We keep getting asked for a storage cabinet that stands over the toilet, for people in small flats where that is the only free wall. It has to clear a toilet and cistern up to 500 mm wide and 780 mm high. With everything on it, it should need no more than 850 mm of wall and be no taller than 1.9 m. Somebody sits in front of it, so nothing may stand out more than 300 mm from the wall, open or shut. Buyers want to hide some things and leave towels and bottles up to 210 mm tall on show, and to move some shelves themselves. The toilet roll, up to 120 mm across, should be in reach of the seat, on whichever side suits.

Plan for 13 kg on each full-width shelf and 5 kg on any smaller one, with no more than 3 mm of sag. People will also grab it: 150 N down or outward on whatever opens the hidden part, 100 N any way on the roll holder, 100 N sideways on the cabinet. It mustn't tip over. Expect steam, a wet floor that is 10 mm out of level, and skirting up to 20 mm thick.

We'd make 20,000 a year. We're a flat-pack furniture maker with a welding shop, and we can only take on new moulds and dies for hand-sized pieces. No packed piece may be longer than 1 m, and the finished unit has to stay under 25 kg so two people can lift it into place. Buyers have hex keys, a screwdriver and a drill for the wall.

The designer's answer:

**Getting the weight past the toilet**

The shelves I have in mind carry 49 kg: three full-width ones at 13 kg and two small ones at 5 kg. With a unit of about 22 kg that makes 71 kg, or 700 N. Hanging it all on the wall would free the floor, but then 700 N depends on plugs in a wall I know nothing about. Board sides that run to the floor would stand in water, and at full height they would not pack into 1 m. So a steel frame takes the weight to the floor, and the board cabinet starts above the cistern.

The legs stand 600 mm apart inside, which leaves 50 mm on each side of the widest cistern. The crossbars' undersides are at 868 mm, 88 mm above the highest lid. I split the uprights at 845 mm. The lower side frames are 838 mm long and the upper ones 855 mm with their joining tongues. The tongues are steel channels that reach 55 mm down into the legs, and an M5 screw in each keeps the leg on when the unit is lifted.

All the frame is one tube, 20 x 20 x 1 mm in S235, with a section modulus of about 434 mm³. Welded rungs stiffen each side from front to back. Sideways, each crossbar end has only one bolt, and I don't want stiffness to depend on the play in the leg joints. Two 4 mm rods therefore cross behind the cistern, from the rear legs at 519 mm to the rear crossbar at 878 mm.

If 100 N sideways goes through one leg and one rod, the rod sees 100 x 878/359/cos 42° = 330 N. That is 78 MPa in the 4.2 mm² left beside its 2.2 mm rivet hole. The leg below the rod sees 100 x 519/434 = 120 MPa. A sheet panel would be stiffer, but it would block the space behind the cistern entirely.

**A door that stays within 300 mm**

A hinged door over half the width would swing about 290 mm beyond a cabinet that is already 235 mm deep. Two doors that slide past each other need a second track and more depth. One sliding door covers either of two upper bays and leaves the other on show, which is what buyers ask for. The open bay below runs the full width and is 237 mm high, enough for the bottles.

The door hangs from a rail, because a loaded track at the bottom would collect dirt and wear the board. Two acetal rollers run on an 18 x 3 mm steel rail, and their flanges reach 2.5 mm down its faces. The door can rise only 1.5 mm before it meets the rail, so it can't be lifted off. For that reason the buyer sets the door in its groove first, then hooks the hangers over the rail and screws them to the door. Two pins in the door's lower edge run 4 mm deep in a groove in the middle panel, 15 mm behind its front edge. The side panels stop the door after 278 mm of travel.

A 150 N downward pull on the handle lands almost entirely on the nearer hanger. With half the door's weight that is about 160 N. Halfway between rail studs 160 mm apart it gives 160 x 160/4/162 = 40 MPa in the rail.

**Boards, and how far they sag**

The boards are 15 mm MDF, varnished all over against damp. The divider ties the middle and top panels together. Together they carry 260 N spread and 50 N at the centre from the small shelves. Over 570 mm, at 3,000 MPa, that is 2.1 mm, and about 2.4 mm with their own weight. This leaves out the help of the 70 mm deep fascia locked under the top panel. By the same sum, 12 mm board would sag by more than 3 mm, and a 12 mm deep cam would break through it.

Cams and dowels join the boards, so the buyer needs only a screwdriver, with its handle to tap the dowels in. Each small shelf rests on four pins in one of three rows, 32 mm apart. Notches under the shelf sit over the pins and keep it from sliding into the door's path.

**Holding it to the wall, and the roll to the frame**

The unit is tall and shallow, and alone it tips at under 6 degrees. Two steel straps above the frame fix it to a steel rail on the wall. Their feet turn outward, so the screws can be driven from the front with the unit in place. An outward pull of 150 N at the handle's 1,350 mm gives 150 x 1,350/1,658 = 122 N at the straps. If one strap takes it all, the bend sees about 150 MPa in S355, and prying can put 122 x 37/10 = 450 N on its screw.

Straight into the wall, that would be 450 N on a plug, and two studs would seldom stand where the straps need them. The rail, 25 x 4 mm in S235, takes the prying instead. The strap's tip presses on it with 450 - 122 = 328 N, which gives 328 x 10/53 = 62 MPa beside the tapped hole. The same moment gives 328 x 10/15.1 = 217 MPa beside the strap's own slot, still well under 355. The rail's own end screws are in line with the straps' sides, so each sees only about the 122 N. It has a countersunk hole every 25 mm, so one always meets a stud. For hollow walls the box also holds two cavity anchors for these 5 mm screws, rated for 200 N in 12.5 mm plasterboard, and two more screws for the studs.

The paper holder is a 46 x 3 mm bent strip with an upright post. It bolts through the middle rung on either side. Pulling outward with 100 N at the post's top gives 100 x 137.5/69 = 200 MPa in the strip. That is too near the yield of S235, so this piece is S355.

**Making 20,000**

Panels are sawn, then bored and grooved on a router, with flat-bottomed drills because the cam bores leave only 2.5 mm of board. Tubes are sawn, drilled in jigs, MIG welded and powder coated. Threads don't hold in a 1 mm wall, so stamped plates with tapped collars are welded 3 mm inside the tube ends. Hangers, straps and tongues are stamped from strip. The wall rail is sawn from flat bar, drilled in a jig and tapped. New moulds are needed only for the roller and the 136 mm zinc handle. Cams, dowels, inserts, shelf pins, rivet nuts, screws and levelling feet are bought. The 18 bolts that hold the cabinet and crossbars to the frame are all M6 x 30, so it doesn't matter which of them goes where.

**Putting it together**

The buyer joins the upper and lower side frames, then builds the carcass from one side panel to the other. The crossbars go loosely under it, the side frames are put against its sides, and all bolts are started before any is tightened. The brace, shelves, door, paper holder and straps follow.

To pass the widest cistern, two people take off the low rear bar, lift the unit about 210 mm, move it back and set it down. They level the feet with the wall rail hung on the straps, draw round its ends on the wall and lift the unit forward again. They take the rail off the straps and screw it to the wall, then set the unit back and screw the straps to the rail. If the rail sits a little high or low, a strap can turn on its bolt. Then the bar goes back in behind the pan.

**Check against the brief**

- **Toilet clearance:** met at 594 x 864 mm, inside the bolt and plug heads, if the cistern stands at least 16 mm off the wall, or 21 mm with 20 mm skirting. Missed for a cistern tight to the wall, because the brace runs there. A pan whose foot comes within 35 mm of the wall, or 40 mm with that skirting, also meets the low bar. Stiff steel corners between the rear legs and the crossbar, beside and above the cistern, must replace the brace and the low bar; their size has to be worked out for the 100 N sideways.
- **Wall width:** met, 739 mm with holder and straps, or 789 mm with a full 120 mm roll. The straps stand 17 mm beyond the frame on each side.
- **Height:** met, 1,715 mm, or 1,731 mm with the feet out.
- **Projection:** met, 261 mm to the handle, or 266 mm with 20 mm skirting.
- **Storage:** met. One bay is always open. The fascia leaves only 158 mm to reach over a small shelf in its middle row.
- **Roll:** it fits on either side, but reach from the seat isn't shown. The post stands 125 mm from the wall, beside the cistern and behind the sitter's hip. People have to try it seated, and if they can't reach it, the arm must bring the post forward. A centred 120 mm roll clears the bolt ends by 7 mm, but its loose core lets it lean against them.
- **Shelf loads and sag:** about 2.4 mm when new, without the fascia's help. Creep of a quarter would take it to 3 mm, and MDF creeps by more than that under a lasting load, so the limit isn't shown to hold. The sag has to be worked out with creep and the fascia, and if it is over, the middle panel needs a stiffening strip underneath. Then this is to be tested.
- **Grabbing:** the steel parts work out with the present brace. The weak spot is the lip of MDF in front of the door's guide groove. With a 10 mm lip I estimate 0.5 MPa of peel against a bond of about 0.55. The lip is therefore 15 mm, which sees 0.5 x (10/15)² = 0.22 MPa, at the cost of 5 mm of depth in the small shelves, which are 197 mm deep. The 150 N outward pull is still to be tested first. A full unit puts about 175 N on each foot, and 150 N down on the handle adds up to 164 N to the nearest one. A sideways push at the same moment could take that foot to about 520 N. That is too much for a 40 kg foot, so the feet are a type rated for 80 kg, or 785 N.
- **Tipping:** met in masonry, and in 12.5 mm plasterboard on studs. The straps' screws stand 640 + 2 x 7 = 654 mm apart, so studs at 400 or 600 mm centres would take one at most, and a pull on the other side could still tip the unit. The wall rail therefore holds both straps. On studs it has a screw in every one it crosses, and cavity anchors at its ends that are rated for 200 N against the 122 N.
- **Skirting and floor:** met, 30 mm and 16 mm.
- **Damp:** to be tested, the varnished edges and bores in steam and the coated leg ends 7 mm above a wet floor. If the boards swell, they must be of moisture-resistant MDF.
- **Packed length and tooling:** met, 855 mm, with hand-sized moulds and dies.
- **Mass:** met at about 22.0 kg: 14.3 kg of board, 5.5 kg of tube and 2.2 kg of fittings, with the wall rail.
- **Buyer's tools:** met, with one caution. The bolts cross bare tube, and 1.5 N m already clamps with 1.5/(0.2 x 0.006) = 1,250 N. I estimate that the wall dents at about 1,400 N, so the instructions must say to turn the key by its short arm. Whether buyers then stop short of a dent is to be tested.

**Tight cisterns**

The model below still lacks the steel corners these call for. It can't be released until they are in.

design.py (build123d, millimetres) builds the pieces and their assembly, and ends with product, the parts list, where each made piece names the folder of its shop programs. Its other words: bodies: what moves as one, the first standing still; joins: how the copies of a body hold; joints: a tree, each at 0 in the pose drawn; stops: copies that meet at the end of a range; order: each copy with the way it comes from, and how far; show: about six seconds of the product at work; stands: false if it is held, hung or bolted down; mounted: what a wall, door or bench holds; comes_out: pulls right out; carries: the load of its use; yearly: how many are made in a year; spec: the ratings, loads, sizes and flows of such a product; turn: leaves its place by turning. Part 1 of 2:

FILE: design.py
"""Over-toilet cabinet: a board carcass with a sliding barn door, carried by a steel tube frame."""
from math import cos, degrees, radians, sin, tan

from build123d import *


# Frame. x = 0 is the middle, y = 0 the cabinet's front edge, z = 0 the floor.
WIDTH = 640
TUBE, WALL = 20, 1
FRAME_X = (WIDTH - TUBE) / 2
FRAME_FRONT, FRAME_REAR = 15, 215  # axes of the legs
BAR_L = WIDTH - 2 * TUBE
RUNG_L = FRAME_REAR - FRAME_FRONT - TUBE
FOOT_D, FOOT_H = 18, 7
FOOT_STUD, FOOT_TURNS = 25, 23  # M6: it levels by 16 mm on a full thread, and is out after 23 turns
LOW_Z, RUNG_Z, SEAM_Z, BAR_Z = 84, 672, 845, 878
POST_BOLT_Z = (968, 1555)
BAR_BOLT_X = 220
LOCK_DROP = 11  # lock screw under the seam
SPIGOT, SPIGOT_T, SPIGOT_BEND, SPIGOT_COLLAR = 17.6, 1.5, 1, 1.6  # channel inside the leg joint, with a tapped M5 collar
SPIGOT_H = 16.8  # its flanges end short of the tube's inside corner radii
SPIGOT_DOWN, SPIGOT_UP, SPIGOT_NOSE = 55, 25, 10  # its flanges taper at the nose
PLATE, PLATE_T, PLATE_R, PLATE_COLLAR = 17.7, 3, 1.5, 2.5  # nut plate in the tube ends, with a tapped M6 collar
PLATE_IN = 3  # the weld stays below the tube's rim, which takes the bolt's pull
M4_CLEAR, M5_CLEAR, M6_CLEAR, VENT = 4.5, 5.5, 7, 3
NUT_HOLE, NUT_HEAD = 6, 1  # M4 blind rivet nut
GRIP = 0.3  # of a plug's ribs in its hole
WASHER_T = 1.6  # M6 washers, ISO 7089 and ISO 7093

# Cross brace: two like rods, one behind the other. Only a rod's ends can be flattened, so they cross round, riveted between washers
ROD_D, BRACE_Z, BRACE_ANGLE = 4, 798, 42
EYE_L, EYE_END = 13, 6.5
EYE_T, EYE_W, EYE_BLEND = 0.4 * ROD_D, 1.96 * ROD_D, 1.2 * ROD_D
RIVET_D, RIVET_HOLE, RIVET_WASHER_D, RIVET_WASHER_T = 2, 2.2, 10, 0.8
RIVET_GRIP = 2 * (ROD_D + RIVET_WASHER_T)
ROD_BELOW = FRAME_X / cos(radians(BRACE_ANGLE))
ROD_ABOVE = (BAR_Z - BRACE_Z) / sin(radians(BRACE_ANGLE))
BRACE_LEG_Z = BRACE_Z - FRAME_X * tan(radians(BRACE_ANGLE))
BRACE_BAR_X = ROD_ABOVE * cos(radians(BRACE_ANGLE))
BRACE_Y = FRAME_REAR + TUBE / 2 + NUT_HEAD

# Paper holder. A bent strip is listed as width, thickness, inside radius, tail, knee and tip
ARM_T, ARM_REACH, ARM_TIP, ARM_DROP = 3, 72, 10, 53
ARM_W, ARM_BEND, ARM_BOLT_Y, CORNER_R = 46, 9, 12, 6
ARM = (ARM_W, ARM_T, ARM_BEND, TUBE / 2, ARM_DROP + ARM_T, ARM_REACH + ARM_TIP)
ROLL_POST_D, ROLL_POST_L, CAP_H = 12, 136, 2
ROLL_POST_WALL = 1.5

# Anti-tip straps, on the sides above the frame. Their feet turn outward, so they are screwed to the wall rail from the front with the unit in place
STRAP_W, STRAP_T, STRAP_BEND, STRAP_END = 20, 2.5, 6, 10
STRAP_Y, STRAP_Z, WALL_Y, STRAP_SCREW_OUT = 205, 1658, 240, 27  # the strap's screw stands so far out from the side
SKIRTING, STRAP_SHIFT = 15, 6  # what the two slots take up: a skirting board, and a wall rail that is fixed to one side
WALL_RAIL_W, WALL_RAIL_T, WALL_SINK = 25, 4, 10
WALL_HOLE_X = [25 * k for k in range(-12, 13)]  # one always meets a stud, and the end ones are in line with the straps
STRAP = (STRAP_W, STRAP_T, STRAP_BEND, SKIRTING + STRAP_END, WALL_Y - WALL_RAIL_T - STRAP_Y, STRAP_SCREW_OUT + STRAP_END)
PLUG_D, PLUG_L = 8, 40  # wall plug, which the 50 mm screw passes right through

BOARD, DEPTH, HEIGHT = 15, 235, 1715
INSIDE = BAR_L - 2 * BOARD
BASE_Z, MIDDLE_Z, SHELF_Z, TOP_Z = BAR_Z + TUBE / 2, 1140, 1387, 1630
FRAME_TOP = TOP_Z + BOARD
STRIP_H = HEIGHT - FRAME_TOP  # rear lip and fascia
LIP_Y, FASCIA_Y = 215, 28
BACK_T, BACK_Y, GROOVE_W, GROOVE_D, BACK_PLAY = 3, 228, 3.4, 5, 0.4
SIDE_GROOVE = [(0, BACK_Y, BOARD - GROOVE_D), (0, BACK_Y, TOP_Z - BASE_Z + GROOVE_D)]  # stopped at both ends
INNER_D = BACK_Y - BACK_T - FASCIA_Y  # depth of divider and small shelves
DIVIDER_H = TOP_Z - MIDDLE_Z - BOARD
NOTCH_PLAY, NOTCH_R = 2.5, 7  # the divider's notch for the fascia
CAM_Y, DOWEL_Y, PITCH = (60, 188), (92, 156), 32  # 32 mm boring grid
FASCIA_CAM_X = 160  # the fascia is locked to the top panel, and its ends lie on dowels
CAM_D, CAM_H, CAM_AXIS, CAM_REACH, CAM_TURN = 15, 12, 8, 34, 90  # 15 mm cam for 16 mm board, with a 34 mm bolt
CAM_PILOT, CAM_THREAD, CAM_BORE = 5, 11, 8  # for the cam bolt
DOWEL_D, DOWEL_L, DOWEL_IN, DOWEL_GRIP = 6, 30, 10, 0.2  # tapped dry into a board's face
INSERT_D, INSERT_HOLE, INSERT_L, INSERT_KEY = 12, 9, 10, 4  # M6 insert for wood
PIN_D, PIN_IN, PIN_OUT, PIN_COLLAR = 5, 6.5, 7.5, 1.5  # 5 mm shelf pin
PIN_EDGE = 20  # from the small shelf's front and rear edges
PIN_Y, PIN_Z = (FASCIA_Y + PIN_EDGE, FASCIA_Y + INNER_D - PIN_EDGE), SHELF_Z + PIN_D / 2
SHELF_X = (INSIDE + BOARD) / 4  # one shelf in each bay, the left one
SHELF_L = (INSIDE - BOARD) / 2 - 2 * PIN_COLLAR - 1
SEAT_W, SEAT_L = 6, 10  # seats for the pins under a small shelf
PILOT_D, PILOT_L = 2.5, 12  # for 3.5 mm screws

# Door
DOOR_W, DOOR_H, DOOR_GAP = 292, 403, 3
DOOR_IN = 5  # the hangers stand so far behind the front edge, which leaves a 15 mm lip before the guide groove
TRIM_W, TRIM_T, TRIM_BEVEL = 40, 3, 0.8
FIELD_W, FIELD_H = DOOR_W - 2 * TRIM_W, DOOR_H - 2 * TRIM_W
CROSS_W, CROSS_ANGLE = 46, 26  # diagonals, from the upright
CROSS_L = FIELD_H / cos(radians(CROSS_ANGLE))
CROSS_MITRE = 90 - 2 * CROSS_ANGLE
CROSS_START = CROSS_W / 2 / cos(radians(CROSS_MITRE))  # where a short diagonal meets the long one
STILE_X = (DOOR_W - TRIM_W) / 2
GUIDE_X, GUIDE_IN, GUIDE_OUT, GUIDE_KNURL = 106, 23, 7, 5.2  # two pins in the door's lower edge
GUIDE_W, GUIDE_D, GUIDE_END = 6, 5, 30  # their groove in the middle panel, stopped short of the sides
HANGER_W, HANGER_T, HANGER_L, HANGER_TIP, HANGER_ARCH = 30, 2.5, 109, 14, 19
HANGER_SCREWS = (-48, -86)  # from the axle
HANGER_HOLE, HANGER_SINK = 4, 7  # for 3.5 mm screws
HANDLE_CENTRES, HANDLE_L, HANDLE_DROP = 96, 136, 9  # standard 96 mm pull
HANDLE_BOW = [(0, 0, 0, 9, 10), (0, 6, 0, 8, 9.5), (2, 13, 25, 6, 9), (9, 20, 60, 5, 10), (25, 25, 81, 4.5, 12.5)]  # in from the foot, height, lean, thickness, width
HANDLE_CROWN = (HANDLE_CENTRES / 2, 26.5, 90, 4.5, 14)
PAD_W, PAD_L, PAD_T, PAD_NOSE, PAD_DOME = 16, 16, 3.5, 5, 24
HANDLE_TAP, HANDLE_DRILL, HANDLE_SINK = 8, 9.5, 9  # M4 screws from behind
DOOR_X, DOOR_Y, DOOR_Z = (DOOR_W - INSIDE) / 2 + DOOR_GAP, DOOR_IN + HANGER_T + TRIM_T, MIDDLE_Z + BOARD + DOOR_GAP + DOOR_H / 2
GUIDE_Y = DOOR_Y + BOARD / 2

# Rail and rollers
RAIL_L, RAIL_H, RAIL_T, RAIL_LIFT = 566, 18, 3, 1.5
RAIL_OFF, RAIL_END_GAP, SPACER_D, SPACER_BORE = 11, 0.5, 11, 8  # from the fascia
STUD_L, STUD_X, STUD_HOLE = 20, (-240, -80, 80, 240), 10  # M6 weld studs in M6 x 12 sleeve nuts, each free by 1 mm all round
SPACER_L = RAIL_OFF - WASHER_T
RAIL_Y, RAIL_Z = FASCIA_Y - RAIL_OFF - RAIL_T / 2, DOOR_Z + DOOR_H / 2 + RAIL_LIFT + RAIL_H / 2
TREAD_D, FLANGE_D, RIM_W, TREAD_W, FLANK, ROLLER_WALL = 20, 25, 8.5, 4, 0.5, 2
AXLE_D, AXLE_TAIL, AXLE_HEAD, AXLE_HEAD_H, AXLE_DOME, ROLLER_PLAY = 6, 4, 10, 2, 9, 0.3
AXLE_HOLE = AXLE_TAIL + 0.3  # with room for the coat; the tail swells to fill it
AXLE_L = 2 * (RAIL_Y - DOOR_IN - HANGER_T)
AXLE_Z = RAIL_Z + RAIL_H / 2 + TREAD_D / 2

LEFT, RIGHT, FRONT, REAR, DOWN, UP = (-1, 0, 0), (1, 0, 0), (0, -1, 0), (0, 1, 0), (0, 0, -1), (0, 0, 1)
HANDS = (-1, 1)
ON_BASE = (Align.CENTER, Align.CENTER, Align.MIN)
FROM_FRONT = (Align.CENTER, Align.MIN, Align.MIN)
FLIP = Rot(180, 0, 0)


def seat(at, out, x_dir=None):
    """The place of a hole or fitting: z points out of the face."""
    return Location(Plane(at, x_dir=x_dir, z_dir=out))


# Where the boards and fittings stand
PANEL_Z = (BASE_Z, MIDDLE_Z, TOP_Z)
SIDE_AT = {s: Pos(s * (INSIDE + BOARD) / 2, 0, BASE_Z) for s in HANDS}
FASCIA_AT, LIP_AT = Pos(0, FASCIA_Y, TOP_Z - STRIP_H), Pos(0, LIP_Y, FRAME_TOP)
DIVIDER_AT = Pos(0, FASCIA_Y, MIDDLE_Z + BOARD)
DOOR_AT = seat((DOOR_X, DOOR_Y, DOOR_Z), FRONT, RIGHT)
CAM_AT = seat((CAM_AXIS, 0, CAM_REACH), RIGHT, DOWN)  # the cam, from its bolt's seat
HOLDER_AT = seat((-WIDTH / 2, (FRAME_FRONT + FRAME_REAR) / 2, RUNG_Z), LEFT, DOWN)
ROLL_POST_AT = HOLDER_AT * seat((ARM_DROP, 0, ARM_REACH), LEFT)


def side_seats(ys, fascia, lip):
    """Cam or dowel seats on each side: z points into the board that is joined, x to its face with the cams. fascia and lip: heights from the middle of that strip."""
    panels = [(y, z + CAM_AXIS, DOWN) for z in PANEL_Z for y in ys]
    strips = [(at.position.Y + BOARD - CAM_AXIS, at.position.Z + STRIP_H / 2 + rise, REAR) for at, rises in ((FASCIA_AT, fascia), (LIP_AT, lip)) for rise in rises]
    return {s: [seat((s * INSIDE / 2, y, z), (-s, 0, 0), face) for y, z, face in panels + strips] for s in HANDS}


def divider_seats(ys):
    ends = {MIDDLE_Z: (MIDDLE_Z + BOARD, UP), TOP_Z: (TOP_Z, DOWN)}
    return {panel: [seat((CAM_AXIS - BOARD / 2, y, z), into, LEFT) for y in ys] for panel, (z, into) in ends.items()}


SIDE_CAMS, SIDE_DOWELS = side_seats(CAM_Y, [], [PITCH / 2]), side_seats(DOWEL_Y, [-PITCH / 2, PITCH / 2], [-PITCH / 2])
DIVIDER_CAMS, DIVIDER_DOWELS = divider_seats(CAM_Y), divider_seats(DOWEL_Y)
FASCIA_CAMS = [seat((s * FASCIA_CAM_X, FASCIA_Y + BOARD - CAM_AXIS, TOP_Z), DOWN, REAR) for s in HANDS]
SIDE_INSERTS = {s: [seat((s * BAR_L / 2, y, z), (s, 0, 0)) for z in POST_BOLT_Z for y in (FRAME_FRONT, FRAME_REAR)] for s in HANDS}
BASE_INSERTS = [seat((s * BAR_BOLT_X, y, BASE_Z), DOWN) for s in HANDS for y in (FRAME_FRONT, FRAME_REAR)]
STRAP_SEATS = {s: seat((s * BAR_L / 2, STRAP_Y, STRAP_Z), (s, 0, 0), REAR) for s in HANDS}
STRAP_SCREW_AT = seat((WALL_Y - WALL_RAIL_T - STRAP_Y - STRAP_T, 0, STRAP_SCREW_OUT), LEFT, UP)  # on the strap
WALL_RAIL_AT = seat((0, WALL_Y, STRAP_Z), FRONT, RIGHT)
WALL_SCREW_SEATS = [WALL_RAIL_AT * Pos(x, 0, WALL_RAIL_T) for x in (WALL_HOLE_X[0], WALL_HOLE_X[-1])]
STUD_SEATS = [seat((x, FASCIA_Y + BOARD, RAIL_Z), REAR) for x in STUD_X]
HANGER_AT = [Pos(s * STILE_X, AXLE_Z - DOOR_Z, TRIM_T) for s in HANDS]  # on the door
GUIDE_SEATS = [seat((s * GUIDE_X, -DOOR_H / 2, -BOARD / 2), FRONT) for s in HANDS]  # on the door
HANDLE_FEET = [s * HANDLE_CENTRES / 2 - HANDLE_DROP for s in HANDS]
HANDLE_FEET_AT = [seat((s * HANDLE_CENTRES / 2, 0, 0), DOWN) for s in HANDS]  # on the handle


def pin_rows(x, out, steps=(-1, 0, 1)):
    return [seat((x, y, PIN_Z + k * PITCH), out) for k in steps for y in PIN_Y]


# Holes of each piece, as (seat, diameter, depth)
def holes(seats, d, depth):
    return [(p, d, depth) for p in seats]


def seen_from(origin, table):
    return [(origin.inverse() * p, d, depth) for p, d, depth in table]


def face_holes(cams, dowels):
    return holes(cams, CAM_PILOT, CAM_THREAD + 1) + holes(dowels, DOWEL_D - DOWEL_GRIP, DOWEL_IN + 1)


def edge_holes(cams, dowels):
    bores = holes([p * CAM_AT for p in cams], CAM_D, CAM_H + 0.5) + holes([p * FLIP for p in cams], CAM_BORE, CAM_REACH)
    return bores + holes([p * FLIP for p in dowels], DOWEL_D, DOWEL_L - DOWEL_IN + 1)


def end_holes(low, height):
    """Of the board that spans the sides at that level."""
    return edge_holes(*[[p for s in HANDS for p in seats[s] if low < p.position.Z < low + height] for seats in (SIDE_CAMS, SIDE_DOWELS)])


def across(heights):
    return holes([seat((TUBE / 2, 0, z), RIGHT) for z in heights], M6_CLEAR, TUBE)


LOCK_HOLE = (seat((0, TUBE / 2, SEAM_Z - LOCK_DROP - FOOT_H), REAR), M5_CLEAR, WALL)
FRONT_LEG_HOLES = across([LOW_Z - FOOT_H]) + [LOCK_HOLE]  # all legs are drilled for the low bar; domed plugs shut the spare hole from both sides
REAR_LEG_HOLES = FRONT_LEG_HOLES + [(seat((0, -TUBE / 2, BRACE_LEG_Z - FOOT_H), FRONT), NUT_HOLE, WALL)]
POST_HOLES = across(z - SEAM_Z for z in (BAR_Z, *POST_BOLT_Z))
LOW_RUNG_HOLES = [(seat((0, TUBE / 2, RUNG_L / 2), REAR), VENT, WALL)]
MIDDLE_RUNG_HOLES = across(RUNG_L / 2 + s * ARM_BOLT_Y for s in HANDS)  # the holder fits on either side
FRONT_BAR_HOLES = across(BAR_L / 2 + s * BAR_BOLT_X for s in HANDS)
REAR_BAR_HOLES = FRONT_BAR_HOLES + holes([seat((0, TUBE / 2, BAR_L / 2 + s * BRACE_BAR_X), REAR) for s in HANDS], NUT_HOLE, WALL)
SIDE_HOLES = {s: seen_from(SIDE_AT[s], face_holes(SIDE_CAMS[s], SIDE_DOWELS[s]) + holes([*SIDE_INSERTS[s], STRAP_SEATS[s]], INSERT_HOLE, INSERT_L + 2)
                           + holes(pin_rows(s * INSIDE / 2, (-s, 0, 0)), PIN_D, PIN_IN + 2)) for s in HANDS}
BOTTOM_HOLES = seen_from(Pos(Z=BASE_Z), end_holes(BASE_Z, BOARD) + holes(BASE_INSERTS, INSERT_HOLE, INSERT_L + 2))
MIDDLE_HOLES = seen_from(Pos(Z=MIDDLE_Z), end_holes(MIDDLE_Z, BOARD) + face_holes(DIVIDER_CAMS[MIDDLE_Z], DIVIDER_DOWELS[MIDDLE_Z]))
TOP_HOLES = seen_from(Pos(Z=TOP_Z), end_holes(TOP_Z, BOARD) + face_holes(DIVIDER_CAMS[TOP_Z] + FASCIA_CAMS, DIVIDER_DOWELS[TOP_Z]))
FASCIA_HOLES = seen_from(FASCIA_AT, end_holes(TOP_Z - STRIP_H, STRIP_H) + edge_holes(FASCIA_CAMS, []) + holes(STUD_SEATS, STUD_HOLE, BOARD))
LIP_HOLES = seen_from(LIP_AT, end_holes(FRAME_TOP, STRIP_H))
DIVIDER_HOLES = seen_from(DIVIDER_AT, [h for z in DIVIDER_CAMS for h in edge_holes(DIVIDER_CAMS[z], DIVIDER_DOWELS[z])] + holes(pin_rows(-BOARD / 2, LEFT), PIN_D, BOARD))
SLAB_HOLES = holes([at * Pos(0, y, -TRIM_T) for at in HANGER_AT for y in HANGER_SCREWS], PILOT_D, PILOT_L) + holes(GUIDE_SEATS, PIN_D, GUIDE_IN)
HANDLE_SEATS = [seat((STILE_X, y, -BOARD), DOWN) for y in HANDLE_FEET]
LEFT_STILE_HOLES = holes([Pos(0, AXLE_Z - DOOR_Z + y, TRIM_T) for y in HANGER_SCREWS], HANGER_HOLE, TRIM_T)
RIGHT_STILE_HOLES = LEFT_STILE_HOLES + holes([Pos(0, y, TRIM_T) for y in HANDLE_FEET], M4_CLEAR, TRIM_T)


def drill(table):
    for place, d, depth in table:
        with Locations(place):
            Hole(d / 2, depth)


def turned(*outline):
    """A solid of revolution about z, from (radius, z) corners."""
    with BuildPart() as body:
        with BuildSketch(Plane.XZ):
            with BuildLine():
                Polyline(*outline, close=True)
            make_face()
        revolve(axis=Axis.Z)
    return body.part


def dome(d, h):
    """A round head that stands on z = 0."""
    with BuildPart() as head:
        r = (d * d / 4 + h * h) / (2 * h)
        with Locations((0, 0, h - r)):
            Sphere(r)
        split(bisect_by=Plane.XY)
    return head.part


# Steel frame
def tube(length, table=()):
    with BuildPart() as bar:
        with BuildSketch():
            RectangleRounded(TUBE, TUBE, WALL + 1)
            RectangleRounded(TUBE - 2 * WALL, TUBE - 2 * WALL, 1, mode=Mode.SUBTRACT)
        extrude(amount=length)
        drill(table)
    return bar.part


def make_front_leg():
    return tube(SEAM_Z - FOOT_H, FRONT_LEG_HOLES)


def make_rear_leg():
    return tube(SEAM_Z - FOOT_H, REAR_LEG_HOLES)


def make_post():
    with BuildPart() as post:
        add(tube(FRAME_TOP - SEAM_Z, POST_HOLES))
        split(bisect_by=Plane((0, 0, FRAME_TOP - SEAM_Z - TUBE / 2), z_dir=(0, -1, -1)))  # mitred corner
    return post.part


def make_top_rung():
    with BuildPart() as rung:
        add(tube(RUNG_L + 2 * TUBE))
        split(bisect_by=Plane((0, 0, TUBE / 2), z_dir=(0, -1, 1)))
        split(bisect_by=Plane((0, 0, RUNG_L + 1.5 * TUBE), z_dir=(0, -1, -1)))
    return rung.part


def make_middle_rung():
    return tube(RUNG_L, MIDDLE_RUNG_HOLES)


def make_low_rung():
    return tube(RUNG_L, LOW_RUNG_HOLES)


def make_front_bar():
    return tube(BAR_L, FRONT_BAR_HOLES)


def make_rear_bar():
    return tube(BAR_L, REAR_BAR_HOLES)


def make_low_bar():
    return tube(BAR_L)


def make_spigot():
    """Its web lies on z = 0, with the lock screw at the origin and the nose toward +y."""
    x, nose, top = (SPIGOT - SPIGOT_T) / 2, SPIGOT_DOWN - LOCK_DROP, -SPIGOT_UP - LOCK_DROP
    with BuildPart() as spigot:
        with BuildLine(Plane.XZ.offset(-top)):
            FilletPolyline((-x, SPIGOT_H), (-x, SPIGOT_T / 2), (x, SPIGOT_T / 2), (x, SPIGOT_H), radius=SPIGOT_BEND + SPIGOT_T / 2)
        with BuildSketch(Plane.XY.offset(SPIGOT_H)):
            with Locations((-x, top)):
                Rectangle(SPIGOT_T, nose - top, align=(Align.CENTER, Align.MIN))
        sweep()
        chamfer(spigot.edges().filter_by(Axis.X).group_by(Axis.Z)[-1].group_by(Axis.Y)[-1], SPIGOT_NOSE)
        Cylinder((5 + SPIGOT_T) / 2, SPIGOT_T + SPIGOT_COLLAR, align=ON_BASE)
        Hole(5 / 2)  # M5
    return spigot.part

def make_nut_plate():
    with BuildPart() as plate:
        with BuildSketch():
            RectangleRounded(PLATE, PLATE, PLATE_R)
        extrude(amount=PLATE_T)
        Cylinder((6 + PLATE_T) / 2, PLATE_T + PLATE_COLLAR, align=ON_BASE)
        Hole(6 / 2)  # M6
    return plate.part


def sleeve(bore, d, length):
    with BuildPart() as ring:
        with BuildSketch():
            Circle(d / 2)
            Circle(bore / 2, mode=Mode.SUBTRACT)
        extrude(amount=length)
    return ring.part


def make_brace_rod():
    """Along x, with the crossing at the origin; both eyes are pressed flush with the side that lies on z = 0."""
    flat, length = EYE_L - EYE_END - ROD_BELOW, ROD_BELOW + ROD_ABOVE
    middle = Plane.YZ.offset(length / 2 - ROD_BELOW)
    with BuildPart() as rod:
        with BuildSketch(Plane.YZ.offset(flat)) as eye:
            Rectangle(EYE_W, EYE_T, align=(Align.CENTER, Align.MIN))
        with BuildSketch(Plane.YZ.offset(flat + EYE_BLEND)) as wire:
            Circle(ROD_D / 2, align=(Align.CENTER, Align.MIN))
        loft()
        extrude(eye.sketch, -EYE_L)
        mirror(about=middle)
        extrude(wire.sketch, length - 2 * (EYE_L - EYE_END + EYE_BLEND))
        drill([(Pos(X=-ROD_BELOW), M4_CLEAR, EYE_T), (Pos(), RIVET_HOLE, ROD_D), (Pos(X=ROD_ABOVE), M4_CLEAR, EYE_T)])
    return rod.part


def angle(width, t, radius, tail, knee, tip):
    """A bent strip: it lies on z = 0 from x = -tail, and its outer face turns at x = knee toward z = tip."""
    with BuildPart() as strip:
        with BuildLine(Plane.XZ):
            FilletPolyline((-tail, t / 2), (knee - t / 2, t / 2), (knee - t / 2, tip), radius=radius + t / 2)
        with BuildSketch(Plane.YZ.offset(-tail)):
            Rectangle(width, t, align=(Align.CENTER, Align.MIN))
        sweep()
        fillet(strip.edges().filter_by(Axis.Z).group_by(Axis.X)[0] + strip.edges().filter_by(Axis.X).filter_by_position(Axis.Z, tip - 0.1, tip + 0.1), CORNER_R)
    return strip.part

def make_paper_arm():
    with BuildPart() as arm:
        add(angle(*ARM))
        drill(holes([Pos(0, s * ARM_BOLT_Y, ARM_T) for s in HANDS], 6, ARM_T))  # M6
    return arm.part


def make_roll_post():
    return sleeve(ROLL_POST_D - 2 * ROLL_POST_WALL, ROLL_POST_D, ROLL_POST_L)


def make_wall_strap():
    with BuildPart() as strap:
        add(angle(*STRAP))
        with BuildSketch():
            with Locations((-SKIRTING / 2, 0)):
                SlotCenterToCenter(SKIRTING, M6_CLEAR)
        with BuildSketch(Plane(STRAP_SCREW_AT)):
            SlotCenterToCenter(STRAP_SHIFT, M5_CLEAR)
        extrude(amount=STRAP_T, both=True, mode=Mode.SUBTRACT)
    return strap.part


def make_wall_rail():
    """Its back lies on z = 0. The wall screws are sunk, so the cabinet can stand close in front."""
    with BuildPart() as rail:
        Box(BAR_L + 2 * (STRAP_SCREW_OUT + STRAP_END), WALL_RAIL_W, WALL_RAIL_T, align=ON_BASE)
        drill(holes([Pos(s * (BAR_L / 2 + STRAP_SCREW_OUT), 0, WALL_RAIL_T) for s in HANDS], 5, WALL_RAIL_T))  # M5
        with Locations(*[(x, 0, WALL_RAIL_T) for x in WALL_HOLE_X]):
            CounterSinkHole(M5_CLEAR / 2, WALL_SINK / 2, WALL_RAIL_T, 90)
    return rail.part


# Cabinet
def side_panel(hand):
    with BuildPart() as side:
        Box(BOARD, DEPTH, HEIGHT - BASE_Z, align=FROM_FRONT)
        with BuildSketch(Plane.YZ.offset(-hand * BOARD / 2)):
            SlotArc(Edge.make_line(*[p[1:] for p in SIDE_GROOVE]), GROOVE_W)
        extrude(amount=hand * GROOVE_D, mode=Mode.SUBTRACT)
        drill(SIDE_HOLES[hand])
    return side.part


def make_left_side():
    return side_panel(-1)


def make_right_side():
    return side_panel(1)


def wide_panel(table, grooved):
    with BuildPart() as panel:
        Box(INSIDE, DEPTH, BOARD, align=FROM_FRONT)
        with Locations(*[(0, BACK_Y, z) for z in grooved]):
            Box(INSIDE, GROOVE_W, 2 * GROOVE_D, mode=Mode.SUBTRACT)
        drill(table)
    return panel.part


def make_bottom_panel():
    return wide_panel(BOTTOM_HOLES, [BOARD])


def make_middle_panel():
    with BuildPart() as panel:
        add(wide_panel(MIDDLE_HOLES, [0, BOARD]))
        with BuildSketch(Plane.XY.offset(BOARD)):
            with Locations((0, GUIDE_Y)):
                SlotCenterToCenter(INSIDE - 2 * GUIDE_END, GUIDE_W)
        extrude(amount=-GUIDE_D, mode=Mode.SUBTRACT)
    return panel.part


def make_top_panel():
    return wide_panel(TOP_HOLES, [0])


def strip_board(table):
    with BuildPart() as strip:
        Box(INSIDE, BOARD, STRIP_H, align=FROM_FRONT)
        drill(table)
    return strip.part


def make_fascia():
    return strip_board(FASCIA_HOLES)


def make_rear_lip():
    return strip_board(LIP_HOLES)


def make_divider():
    with BuildPart() as divider:
        Box(BOARD, INNER_D, DIVIDER_H, align=FROM_FRONT)
        with BuildSketch(Plane.YZ):
            with Locations((0, DIVIDER_H)):
                RectangleRounded(2 * (BOARD + NOTCH_PLAY), 2 * (STRIP_H + NOTCH_PLAY), NOTCH_R)
        extrude(amount=BOARD, both=True, mode=Mode.SUBTRACT)
        drill(DIVIDER_HOLES)
    return divider.part


def make_small_shelf():
    with BuildPart() as shelf:
        Box(SHELF_L, INNER_D, BOARD, align=FROM_FRONT)
        with BuildSketch():
            with Locations(*[(s * SHELF_L / 2, y - FASCIA_Y) for s in HANDS for y in PIN_Y]):
                SlotOverall(2 * SEAT_L, SEAT_W)
        extrude(amount=PIN_D, mode=Mode.SUBTRACT)
    return shelf.part


def back_panel(opening):
    with BuildPart() as back:
        Box(INSIDE + 2 * (GROOVE_D - BACK_PLAY), BACK_T, opening + 2 * (GROOVE_D - BACK_PLAY), align=ON_BASE)
    return back.part


def make_lower_back():
    return back_panel(MIDDLE_Z - BASE_Z - BOARD)


def make_upper_back():
    return back_panel(DIVIDER_H)


# Door: its pieces lie with their fronts toward +z and their tops toward +y
def make_door_slab():
    with BuildPart() as slab:
        with Locations((0, 0, -BOARD)):
            Box(DOOR_W, DOOR_H, BOARD, align=ON_BASE)
        drill(SLAB_HOLES)
        with Locations(*HANDLE_SEATS):
            CounterSinkHole(M4_CLEAR / 2, HANDLE_SINK / 2, BOARD, 90)
    return slab.part


def trim(width, start, end, start_mitre=0, end_mitre=0, table=()):
    """A bevelled strip along y."""
    with BuildPart() as strip:
        with BuildSketch(Plane.XZ) as section:
            Rectangle(width, TRIM_T, align=(Align.CENTER, Align.MIN))
            chamfer(section.vertices().group_by(Axis.Y)[-1], TRIM_BEVEL)
        extrude(amount=DOOR_H, both=True)
        split(bisect_by=Plane((0, start, 0), z_dir=(-tan(radians(start_mitre)), 1, 0)))
        split(bisect_by=Plane((0, end, 0), z_dir=(tan(radians(end_mitre)), -1, 0)))
        drill(table)
    return strip.part


def make_left_stile():
    return trim(TRIM_W, -DOOR_H / 2, DOOR_H / 2, table=LEFT_STILE_HOLES)


def make_right_stile():
    return trim(TRIM_W, -DOOR_H / 2, DOOR_H / 2, table=RIGHT_STILE_HOLES)


def make_door_rail():
    return trim(TRIM_W, -FIELD_W / 2, FIELD_W / 2)


def make_long_diagonal():
    return trim(CROSS_W, -CROSS_L / 2, CROSS_L / 2, CROSS_ANGLE, CROSS_ANGLE)


def make_short_diagonal():
    return trim(CROSS_W, CROSS_START, CROSS_L / 2, CROSS_MITRE, -CROSS_ANGLE)


def handle_casting():
    half = HANDLE_CENTRES / 2
    rows = [(half - a, z, lean, t, w) for a, z, lean, t, w in HANDLE_BOW + [HANDLE_CROWN]]
    rows += [(-x, z, 180 - lean, t, w) for x, z, lean, t, w in rows[-2::-1]]
    tip = HANDLE_L / 2
    with BuildPart() as handle:
        with BuildSketch():
            with BuildLine():
                Polyline((tip - PAD_NOSE, PAD_W / 2), (tip - PAD_L, PAD_W / 2), (half, 0), (tip - PAD_L, -PAD_W / 2), (tip - PAD_NOSE, -PAD_W / 2))
                ThreePointArc((tip - PAD_NOSE, -PAD_W / 2), (tip, 0), (tip - PAD_NOSE, PAD_W / 2))
            make_face()
            mirror(about=Plane.YZ)
        extrude(amount=PAD_T + 1)
        with Locations((0, 0, PAD_T - PAD_DOME)):
            Cylinder(PAD_DOME, 2 * HANDLE_L, rotation=(0, 90, 0), mode=Mode.INTERSECT)
        for x, z, lean, thick, wide in rows:
            with BuildSketch(Plane((x, 0, z), x_dir=REAR, z_dir=(-sin(radians(lean)), 0, cos(radians(lean))))):
                Ellipse(wide / 2, thick / 2)
        loft()
    return handle.part


def make_handle():
    with BuildPart() as handle:
        add(handle_casting())
        drill(holes(HANDLE_FEET_AT, 3.3, HANDLE_DRILL) + holes(HANDLE_FEET_AT, 4, HANDLE_TAP))  # M4
    return handle.part


def make_hanger():
    """About its axle."""
    x, low, shoulder = HANGER_W / 2, HANGER_TIP - HANGER_L, HANGER_TIP - HANGER_ARCH
    with BuildPart() as hanger:
        with BuildSketch() as outline:
            with BuildLine():
                Polyline((0, HANGER_TIP), (0, low), (x, low), (x, shoulder))
                TangentArc((x, shoulder), (0, HANGER_TIP), tangent=(0, 1))
            make_face()
            mirror(about=Plane.YZ)
            corners = outline.vertices().group_by(Axis.Y)
            fillet(corners[0] + corners[-1], HANGER_T / 2)
        extrude(amount=HANGER_T)
        Hole(AXLE_HOLE / 2)
        with Locations(*[(0, y, HANGER_T) for y in HANGER_SCREWS]):
            CounterSinkHole(HANGER_HOLE / 2, HANGER_SINK / 2, HANGER_T, 90)
    return hanger.part


def axle_outline(tail):
    """Head and shoulder behind the hanger, whose back is z = 0, and a tail of that length."""
    head, r = -AXLE_L - AXLE_HEAD_H, AXLE_HEAD / 2
    return [(0, head), (r - 0.4, head), (r, head + 0.4), (r, -AXLE_L), (AXLE_D / 2, -AXLE_L), (AXLE_D / 2, 0), (AXLE_TAIL / 2, 0), (AXLE_TAIL / 2, tail), (0, tail)]


def make_axle():
    with BuildPart() as axle:
        add(turned(*axle_outline(HANGER_T)))
        Cylinder(AXLE_HOLE / 2, HANGER_T, align=ON_BASE)
        with Locations((0, 0, HANGER_T)):
            add(dome(AXLE_DOME, AXLE_HEAD_H))  # riveted over
    return axle.part


def make_roller():
    bore, hub, rim, draft = (AXLE_D + ROLLER_PLAY) / 2, (AXLE_L - 2 * ROLLER_PLAY) / 2, TREAD_D / 2 - ROLLER_WALL, 0.15
    half = [(bore, hub), (bore + ROLLER_WALL - draft, hub), (bore + ROLLER_WALL, ROLLER_WALL / 2), (rim - draft, ROLLER_WALL / 2), (rim, RIM_W / 2),
            (FLANGE_D / 2, RIM_W / 2), (FLANGE_D / 2, TREAD_W / 2 + FLANK), (TREAD_D / 2, TREAD_W / 2)]
    with BuildPart() as roller:
        add(turned(*half, *[(r, -z) for r, z in half[::-1]]))
        fillet([e for e in roller.edges().filter_by(GeomType.CIRCLE) if abs(e.arc_center.Z) < TREAD_W / 2 + 0.1], ROLLER_WALL / 4)
    return roller.part


def make_rail():
    """Its ends are turned back toward the fascia."""
    x, y = (RAIL_L - RAIL_T) / 2, RAIL_OFF - RAIL_END_GAP + RAIL_T / 2
    with BuildPart() as rail:
        with BuildLine():
            FilletPolyline((-x, y), (-x, 0), (x, 0), (x, y), radius=1.5 * RAIL_T)
        with BuildSketch(Plane.XZ.offset(-y)):
            with Locations((-x, 0)):
                Rectangle(RAIL_T, RAIL_H)
        sweep()
    return rail.part


def make_rail_spacer():
    return sleeve(SPACER_BORE, SPACER_D, SPACER_L)


# Bought parts
def button_screw(d, length):
    """ISO 7380."""
    head, high, key = {4: (7.6, 2.2, 2.5), 5: (9.5, 2.75, 3), 6: (10.5, 3.3, 4)}[d]
    with BuildPart() as screw:
        with BuildSketch(Plane.XZ):
            with BuildLine():
                Polyline((0.2 * head, high), (0, high), (0, -length), (0.4 * d, -length), (d / 2, 0.1 * d - length), (d / 2, 0), (head / 2, 0), (head / 2, 0.15 * high))
                RadiusArc((head / 2, 0.15 * high), (0.2 * head, high), -0.55 * head)
            make_face()
        revolve(axis=Axis.Z)
        with BuildSketch(Plane.XY.offset(high)):
            RegularPolygon(key / 2, 6, major_radius=False)
        extrude(amount=-0.6 * high, mode=Mode.SUBTRACT)
    return screw.part


def recessed(body, top, size):
    """With a cross recess."""
    with BuildPart() as screw:
        add(body)
        with Locations((0, 0, top)), PolarLocations(0, 2, angular_range=180):
            Box(size, size / 4, size / 2, mode=Mode.SUBTRACT)
    return screw.part


def make_hanger_screw():
    return recessed(turned((0, 0), (3.5, 0), (1.75, -1.75), (1.75, -11.8), (0.15, -16), (0, -16)), 0, 3.6)


def make_handle_screw():
    with BuildPart() as screw:
        add(turned((0, 0), (4.48, 0), (2, -2.48), (2, -24.6), (1.6, -25), (0, -25)))
        with BuildSketch():
            RegularPolygon(1.25, 6, major_radius=False)
        extrude(amount=-1.8, mode=Mode.SUBTRACT)
    return screw.part


def make_wall_screw():
    return recessed(turned((0, 0), (5, 0), (2.5, -2.5), (2.5, -44), (0.2, -50), (0, -50)), 0, 5)


def make_sleeve_nut():
    with BuildPart() as nut:
        add(turned((0, 2), (7.5, 2), (8.5, 1), (8.5, 0), (4, 0), (4, -12), (3, -12), (3, -3), (0, -3)))
        with BuildSketch(Plane.XY.offset(2)):
            RegularPolygon(2, 6, major_radius=False)
        extrude(amount=-4, mode=Mode.SUBTRACT)
    return nut.part


def make_brace_rivet():
    with BuildPart() as rivet:
        Cylinder(RIVET_D / 2, RIVET_GRIP, align=(Align.CENTER, Align.CENTER, Align.MAX))
        with Locations(Pos(), Pos(Z=-RIVET_GRIP) * FLIP):
            add(dome(1.75 * RIVET_D, 0.6 * RIVET_D))
    return rivet.part


def make_rivet_nut():
    """M4, as sold: the collar that folds up behind the wall when it is set is left out"""
    r = NUT_HOLE / 2 - 0.05
    return turned((2.35, NUT_HEAD), (4.5, NUT_HEAD), (4.5, 0), (r, 0), (r, -10), (2, -10), (2, -5.5), (2.35, -5.5))


def make_rail_stud():
    return turned((0, 0), (3.75, 0), (3.75, 1), (3, 1), (3, STUD_L - 0.6), (2.4, STUD_L), (0, STUD_L))


def make_foot():
    with BuildPart() as foot:
        Cylinder(FOOT_D / 2, FOOT_H, align=ON_BASE)
        fillet(foot.edges().sort_by(Axis.Z)[0], 3)
        Cylinder(3, FOOT_H + FOOT_STUD, align=ON_BASE)
    return foot.part


def plug(hole, head, high, ribs):
    """With ribs 2 mm apart that bite in the hole."""
    core, crest = hole / 2 - 0.6, (hole + GRIP) / 2
    with BuildPart() as cap:
        Cylinder(head / 2, high, align=ON_BASE)
        fillet(cap.edges().sort_by(Axis.Z)[-1], 0.8 * high)
        add(turned((0, 0), (core, 0), *[p for k in range(ribs) for p in ((core, -2 * k - 0.2), (crest, -2 * k - 0.2), (crest, -2 * k - 0.8), (core, -2 * k - 2))], (0, -2 * ribs)))
    return cap.part


def make_door_guide():
    r, crest = PIN_D / 2, GUIDE_KNURL / 2
    with BuildPart() as pin:
        add(turned((0, -GUIDE_IN), (r - 0.5, -GUIDE_IN), (crest, 1 - GUIDE_IN), (crest, 0), (r, 0), (r, GUIDE_OUT - 0.5), (r - 0.5, GUIDE_OUT), (0, GUIDE_OUT)))
        with PolarLocations(crest, 12):  # knurl
            Cylinder(0.25, GUIDE_IN, align=(Align.CENTER, Align.CENTER, Align.MAX), mode=Mode.SUBTRACT)
    return pin.part


def make_shelf_pin():
    r = PIN_D / 2
    return turned((0, -PIN_IN), (r - 0.5, -PIN_IN), (r, 0.5 - PIN_IN), (r, 0), (r + 1, 0), (r + 1, PIN_COLLAR), (r, PIN_COLLAR), (r, PIN_OUT - 0.5), (r - 0.5, PIN_OUT), (0, PIN_OUT))


def make_dowel():
    with BuildPart() as dowel:
        Cylinder(DOWEL_D / 2, DOWEL_L)
        chamfer(dowel.edges().filter_by(GeomType.CIRCLE), 1)
        with PolarLocations(DOWEL_D / 2, 12, 15):
            Cylinder(0.4, DOWEL_L, mode=Mode.SUBTRACT)
    return dowel.part


def make_insert():
    """Its coarse outer thread, which cuts into the board, is drawn as a plain cylinder"""
    with BuildPart() as insert:
        add(sleeve(6, INSERT_D, -INSERT_L))
        with BuildSketch():
            RegularPolygon(3.1, 6, major_radius=False)
        extrude(amount=-INSERT_KEY, mode=Mode.SUBTRACT)
    return insert.part


def make_cam_bolt():
    under = CAM_REACH - 4.1  # the face that the cam pulls on
    shank = [(2.2, -CAM_THREAD), (3.1, 1 - CAM_THREAD), (3.1, 0), (3.75, 0), (3.75, 1.5), (3, 1.5), (3, under - 5), (2, under - 4), (2, under)]
    return recessed(turned((0, -CAM_THREAD), *shank, (3.4, under + 0.5), (3.4, under + 1.7), (2.6, under + 2.5), (0, under + 2.5)), under + 2.5, 4)


def make_cam():
    with BuildPart() as cam:
        with Locations((0, 0, -CAM_H)):
            Cylinder(CAM_D / 2, CAM_H, align=ON_BASE)
            with Locations((1.1, 0)):  # the off-centre track draws the head in
                Cylinder(5, CAM_H - 3, align=ON_BASE, mode=Mode.SUBTRACT)
            with Locations((CAM_D / 2, 0)):  # mouth
                Box(CAM_D, 7.4, CAM_H - CAM_AXIS + 3.7, align=ON_BASE, mode=Mode.SUBTRACT)
        with BuildSketch(Plane.XZ):  # slot for the bolt's neck
            with Locations((0.45 * CAM_D, -CAM_AXIS)):
                Rectangle(CAM_D / 2, 4.6)
        revolve(axis=Axis.Z, revolution_arc=200, mode=Mode.SUBTRACT)
    return recessed(cam.part, 0, 7.5)

# Copies run left front, left rear, right front, right rear; a corner's y points along its rung
CORNERS = [Pos(s * FRAME_X, y, 0) * Rot(Z=turn) for s in HANDS for y, turn in ((FRAME_FRONT, 0), (FRAME_REAR, 180))]
BARS = [seat((-BAR_L / 2, y, z), RIGHT, DOWN) for y, z in ((FRAME_FRONT, BAR_Z), (FRAME_REAR, BAR_Z), (FRAME_REAR, LOW_Z))]
BAR_ENDS = [bar * end for bar in BARS for end in (Pos(), Pos(Z=BAR_L) * FLIP)]
TUBE_ENDS = [p * Pos(Z=FOOT_H) for p in CORNERS] + BAR_ENDS
INSERT_SEATS = SIDE_INSERTS[-1] + SIDE_INSERTS[1] + BASE_INSERTS
CAM_SEATS = SIDE_CAMS[-1] + SIDE_CAMS[1] + DIVIDER_CAMS[MIDDLE_Z] + DIVIDER_CAMS[TOP_Z] + FASCIA_CAMS
DOWEL_SEATS = SIDE_DOWELS[-1] + SIDE_DOWELS[1] + DIVIDER_DOWELS[MIDDLE_Z] + DIVIDER_DOWELS[TOP_Z]
PIN_SEATS = [p for s in HANDS for x, out in ((INSIDE / 2, -s), (BOARD / 2, s)) for p in pin_rows(s * x, (out, 0, 0), [0])]
CROSSING = seat((0, BRACE_Y, BRACE_Z), REAR, UP)
ROD_AT = [CROSSING * Pos(Z=z) * Rot(Z=s * (90 - BRACE_ANGLE)) for s, z in zip(HANDS, (0, ROD_D))]
EYE_AT = [p * Pos(X=x) for p in ROD_AT for x in (-ROD_BELOW, ROD_ABOVE)]
BRACE_SEATS = [seat((s * x, BRACE_Y, z), REAR) for x, z in ((FRAME_X, BRACE_LEG_Z), (BRACE_BAR_X, BAR_Z)) for s in HANDS]

ROLLER_AT = [DOOR_AT * p * Pos(Z=-AXLE_L / 2) for p in HANGER_AT]

if __name__ == "__main__":
    front_leg, rear_leg, post, spigot, nut_plate = make_front_leg(), make_rear_leg(), make_post(), make_spigot(), make_nut_plate()
    low_rung, middle_rung, top_rung, rod = make_low_rung(), make_middle_rung(), make_top_rung(), make_brace_rod()
    shelf, strap, door_rail, diagonal = make_small_shelf(), make_wall_strap(), make_door_rail(), make_short_diagonal()
    hanger, axle, roller, foot, pin = make_hanger(), make_axle(), make_roller(), make_foot(), make_shelf_pin()
    cam, cam_bolt, dowel, insert, bolt = make_cam(), make_cam_bolt(), make_dowel(), make_insert(), button_screw(6, 30)
    assembly = Compound(children=[
        *[p * Pos(Z=FOOT_H) * front_leg for p in CORNERS[::2]],  # Front leg
        *[p * Pos(Z=FOOT_H) * rear_leg for p in CORNERS[1::2]],  # Rear leg
        *[p * seat((0, TUBE / 2, LOW_Z), REAR, RIGHT) * low_rung for p in CORNERS[::2]],  # Low rung
        *[p * seat((0, TUBE / 2, RUNG_Z), REAR, RIGHT) * middle_rung for p in CORNERS[::2]],  # Middle rung
        *[p * Pos(Z=SEAM_Z) * post for p in CORNERS],  # Post
        *[p * seat((0, -TUBE / 2, FRAME_TOP - TUBE / 2), REAR, RIGHT) * top_rung for p in CORNERS[::2]],  # Top rung
        *[p * seat((0, TUBE / 2 - WALL, SEAM_Z - LOCK_DROP), FRONT, LEFT) * spigot for p in CORNERS],  # Spigot
        BARS[0] * make_front_bar(),  # Front bar-1
        BARS[1] * make_rear_bar(),  # Rear bar-1
        BARS[2] * make_low_bar(),  # Low bar-1
        *[p * Pos(Z=PLATE_IN) * nut_plate for p in TUBE_ENDS],  # Nut plate
        *[p * rod for p in ROD_AT],  # Brace rod
        HOLDER_AT * make_paper_arm(),  # Paper arm-1
        ROLL_POST_AT * make_roll_post(),  # Paper post-1
        SIDE_AT[-1] * make_left_side(),  # Left side-1
        SIDE_AT[1] * make_right_side(),  # Right side-1
        Pos(Z=BASE_Z) * make_bottom_panel(),  # Bottom panel-1
        Pos(Z=MIDDLE_Z) * make_middle_panel(),  # Middle panel-1
        Pos(Z=TOP_Z) * make_top_panel(),  # Top panel-1
        FASCIA_AT * make_fascia(),  # Fascia-1
        LIP_AT * make_rear_lip(),  # Rear lip-1
        DIVIDER_AT * make_divider(),  # Divider-1
        *[Pos(s * SHELF_X, FASCIA_Y, SHELF_Z) * shelf for s in HANDS],  # Small shelf
        Pos(0, BACK_Y, BASE_Z + BOARD - GROOVE_D) * make_lower_back(),  # Lower back-1
        Pos(0, BACK_Y, MIDDLE_Z + BOARD - GROOVE_D) * make_upper_back(),  # Upper back-1
        *[p * strap for p in STRAP_SEATS.values()],  # Wall strap
        WALL_RAIL_AT * make_wall_rail(),  # Wall rail-1
        DOOR_AT * make_door_slab(),  # Door slab-1
        DOOR_AT * Pos(X=-STILE_X) * make_left_stile(),  # Left stile-1
        DOOR_AT * Pos(X=STILE_X) * make_right_stile(),  # Right stile-1
        *[DOOR_AT * Pos(Y=s * (DOOR_H - TRIM_W) / 2) * Rot(Z=90) * door_rail for s in HANDS],  # Cross trim
        DOOR_AT * Rot(Z=-CROSS_ANGLE) * make_long_diagonal(),  # Long diagonal-1
        *[DOOR_AT * Rot(Z=CROSS_ANGLE + turn) * diagonal for turn in (0, 180)],  # Short diagonal
        DOOR_AT * Pos(STILE_X, -HANDLE_DROP, TRIM_T) * Rot(Z=90) * make_handle(),  # Handle-1
        *[DOOR_AT * p * hanger for p in HANGER_AT],  # Hanger
        *[DOOR_AT * p * axle for p in HANGER_AT],  # Axle
        *[p * roller for p in ROLLER_AT],  # Roller
        Pos(0, RAIL_Y, RAIL_Z) * make_rail(),  # Rail-1
        *[p * Pos(Z=-BOARD - RAIL_OFF) * make_rail_stud() for p in STUD_SEATS],  # Rail stud
        *[p * Pos(Z=-BOARD - RAIL_OFF) * make_rail_spacer() for p in STUD_SEATS],  # Rail spacer
        *[p * Pos(Z=-BOARD - WASHER_T) * sleeve(6.4, 18, WASHER_T) for p in STUD_SEATS],  # Rail washer
        *[p * make_sleeve_nut() for p in STUD_SEATS],  # Rail nut
        *[DOOR_AT * p * Pos(0, y, HANGER_T) * make_hanger_screw() for p in HANGER_AT for y in HANGER_SCREWS],  # Hanger screw
        *[DOOR_AT * p * make_handle_screw() for p in HANDLE_SEATS],  # Handle screw
        *[DOOR_AT * p * make_door_guide() for p in GUIDE_SEATS],  # Door guide
        *[p * pin for p in PIN_SEATS],  # Shelf pin
        *[p * cam_bolt for p in CAM_SEATS],  # Cam bolt
        *[p * CAM_AT * Rot(Z=-CAM_TURN) * cam for p in CAM_SEATS],  # Cam
        *[p * Pos(Z=DOWEL_L / 2 - DOWEL_IN) * dowel for p in DOWEL_SEATS],  # Dowel
        *[p * insert for p in [*INSERT_SEATS, *STRAP_SEATS.values()]],  # Insert
        *[p * Pos(Z=TUBE) * bolt for p in INSERT_SEATS],  # Frame bolt
        *[p * FLIP * Pos(Z=TUBE) * bolt for p in BAR_ENDS],  # Bar bolt
        *[p * seat((0, TUBE / 2, SEAM_Z - LOCK_DROP), REAR) * button_screw(5, 8) for p in CORNERS],  # Lock screw
        *[p * Pos(Z=-NUT_HEAD) * make_rivet_nut() for p in BRACE_SEATS],  # Rivet nut
        *[p * sleeve(4.3, 8, -ROD_D) for p in EYE_AT[2:]],  # Brace spacer
        *[p * Pos(Z=EYE_T) * button_screw(4, 20) for p in EYE_AT],  # Brace screw
        *[CROSSING * Pos(Z=z) * sleeve(2.2, RIVET_WASHER_D, RIVET_WASHER_T) for z in (-RIVET_WASHER_T, 2 * ROD_D)],  # Rivet washer
        CROSSING * Pos(Z=RIVET_GRIP - RIVET_WASHER_T) * make_brace_rivet(),  # Brace rivet-1
        *[p * foot for p in CORNERS],  # Foot
        *[p * seat((s * TUBE / 2, 0, LOW_Z), (s, 0, 0)) * plug(M6_CLEAR, 10.5, 3, 3) for p in CORNERS[::2] for s in HANDS],  # Hole plug
        *[HOLDER_AT * seat((0, s * ARM_BOLT_Y, -TUBE), DOWN) * button_screw(6, 25) for s in HANDS],  # Holder bolt
        ROLL_POST_AT * Pos(Z=ROLL_POST_L) * plug(ROLL_POST_D - 2 * ROLL_POST_WALL, ROLL_POST_D, CAP_H, 4),  # Post cap-1
        *[p * Pos(Z=STRAP_T) * sleeve(6.4, 12, WASHER_T) for p in STRAP_SEATS.values()],  # Strap washer
        *[p * Pos(Z=STRAP_T + WASHER_T) * button_screw(6, 14) for p in STRAP_SEATS.values()],  # Strap bolt
        *[p * STRAP_SCREW_AT * button_screw(5, 6) for p in STRAP_SEATS.values()],  # Strap screw
        *[p * make_wall_screw() for p in WALL_SCREW_SEATS],  # Wall screw
        *[p * Pos(Z=-WALL_RAIL_T) * sleeve(3.6, PLUG_D, -PLUG_L) for p in WALL_SCREW_SEATS],  # Wall plug
    ])


def made(names, material, finish, **more):
    return {n: {"folder": n.lower().replace(" ", "_"), "material": material, "finish": finish, **more} for n in names}


def bought(name, material, finish, grams, *thread):
    """thread: male, diameter, pitch, from z, to z."""
    threads = [{"male": male, "d": d, "pitch": pitch, "from": [0, 0, a], "to": [0, 0, b]} for male, d, pitch, a, b in thread]
    return {"bought": name, "material": material, "finish": finish, "grams": grams, "threads": threads}


def copies(name, *numbers):
    return [f"{name}-{n}" for n in numbers]


def joined(name, how, *hosts):
    return [[f"{name}-{n}", host, how] for n, host in enumerate(hosts, 1)]


def put(names, way=UP, travel=40):
    return {"put": names, "from": way, "travel": travel}


def first(name):
    return {"put": [name]}


def group(name, *steps):
    return {"group": name, "steps": list(steps)}


def cams(*numbers):
    """Each cam drops over its bolt's head and is turned tight."""
    places = {n: Plane(CAM_SEATS[n - 1] * CAM_AT) for n in numbers}
    return [{"put": [f"Cam-{n}"], "path": [p.z_dir * 20, *(UNDER_FASCIA if p.origin.Z == TOP_Z else [])],
             "turn": {"at": p.origin, "axis": p.z_dir, "angle": CAM_TURN}} for n, p in places.items()]


def side_frame(n):
    """Welded, then coated."""
    a, b = 2 * n - 1, 2 * n
    return [group(f"upper frame {n}", first(f"Post-{a}"), put([f"Top rung-{n}"]), put([f"Post-{b}"], REAR), put(copies("Spigot", a, b), DOWN)),
            group(f"side frame {n}", first(f"Front leg-{n}"), put([f"Low rung-{n}", f"Middle rung-{n}"], REAR), put([f"Rear leg-{n}"], REAR),
                  put(copies("Nut plate", a, b), DOWN), put([f"Rivet nut-{n}"], REAR), put(copies("Foot", a, b), DOWN), put([f"Hole plug-{a}"], LEFT), put([f"Hole plug-{b}"], RIGHT),
                  put([f"@upper frame {n}"], UP, 70), put([f"Lock screw-{a}"], REAR), put([f"Lock screw-{b}"], FRONT))]


def crossbar(name, n, *nuts):
    return group(name, first(f"{name}-1"), put([f"Nut plate-{n}"], LEFT), put([f"Nut plate-{n + 1}"], RIGHT), *nuts)


def fitted_side(name, n, out, inward):
    return group(name, first(f"{name}-1"), put(copies("Insert", *range(4 * n - 3, 4 * n + 1), 12 + n), out),
                 put(copies("Cam bolt", *range(7 * n - 6, 7 * n + 1)) + copies("Dowel", *range(9 * n - 8, 9 * n + 1)), inward))


def hanger_set(n):
    return group(f"hanger {n}", first(f"Axle-{n}"), put([f"Roller-{n}"], FRONT), put([f"Hanger-{n}"], FRONT))


STEEL, WOOD, BLACK = "#3f4244 paint", "walnut", "blackened zinc steel"
TRIMS = ["Left stile-1", "Right stile-1", *copies("Cross trim", 1, 2), "Long diagonal-1", *copies("Short diagonal", 1, 2)]
UNDER_FASCIA = [(0, 0, -100), (0, -300, 0)]  # the way out from the top panel's cams
STROKE = INSIDE - DOOR_W - DOOR_GAP

product = {
    "name": "Over-toilet cabinet with a sliding barn door",
    "yearly": 20000,
    "pieces": {
        **made(["Front leg", "Rear leg", "Low rung", "Middle rung", "Post", "Top rung", "Front bar", "Rear bar", "Low bar", "Paper post", "Rail",
                "Brace rod", "Wall rail"], "mild steel S235", STEEL),
        **made(["Rail spacer"], "mild steel S235", BLACK),
        **made(["Nut plate", "Spigot"], "steel DC01", STEEL),
        **made(["Paper arm", "Hanger", "Wall strap"], "structural steel S355", STEEL),
        **made(["Left side", "Right side", "Bottom panel", "Middle panel", "Top panel", "Fascia", "Rear lip", "Divider", "Small shelf", "Lower back", "Upper back",
                "Door slab", "Left stile", "Right stile", "Cross trim", "Long diagonal", "Short diagonal"], "MDF", WOOD),
        **made(["Handle"], "zinc", "#8e9396 paint"),
        **made(["Axle"], "cold-heading steel C10C", BLACK, set=True),
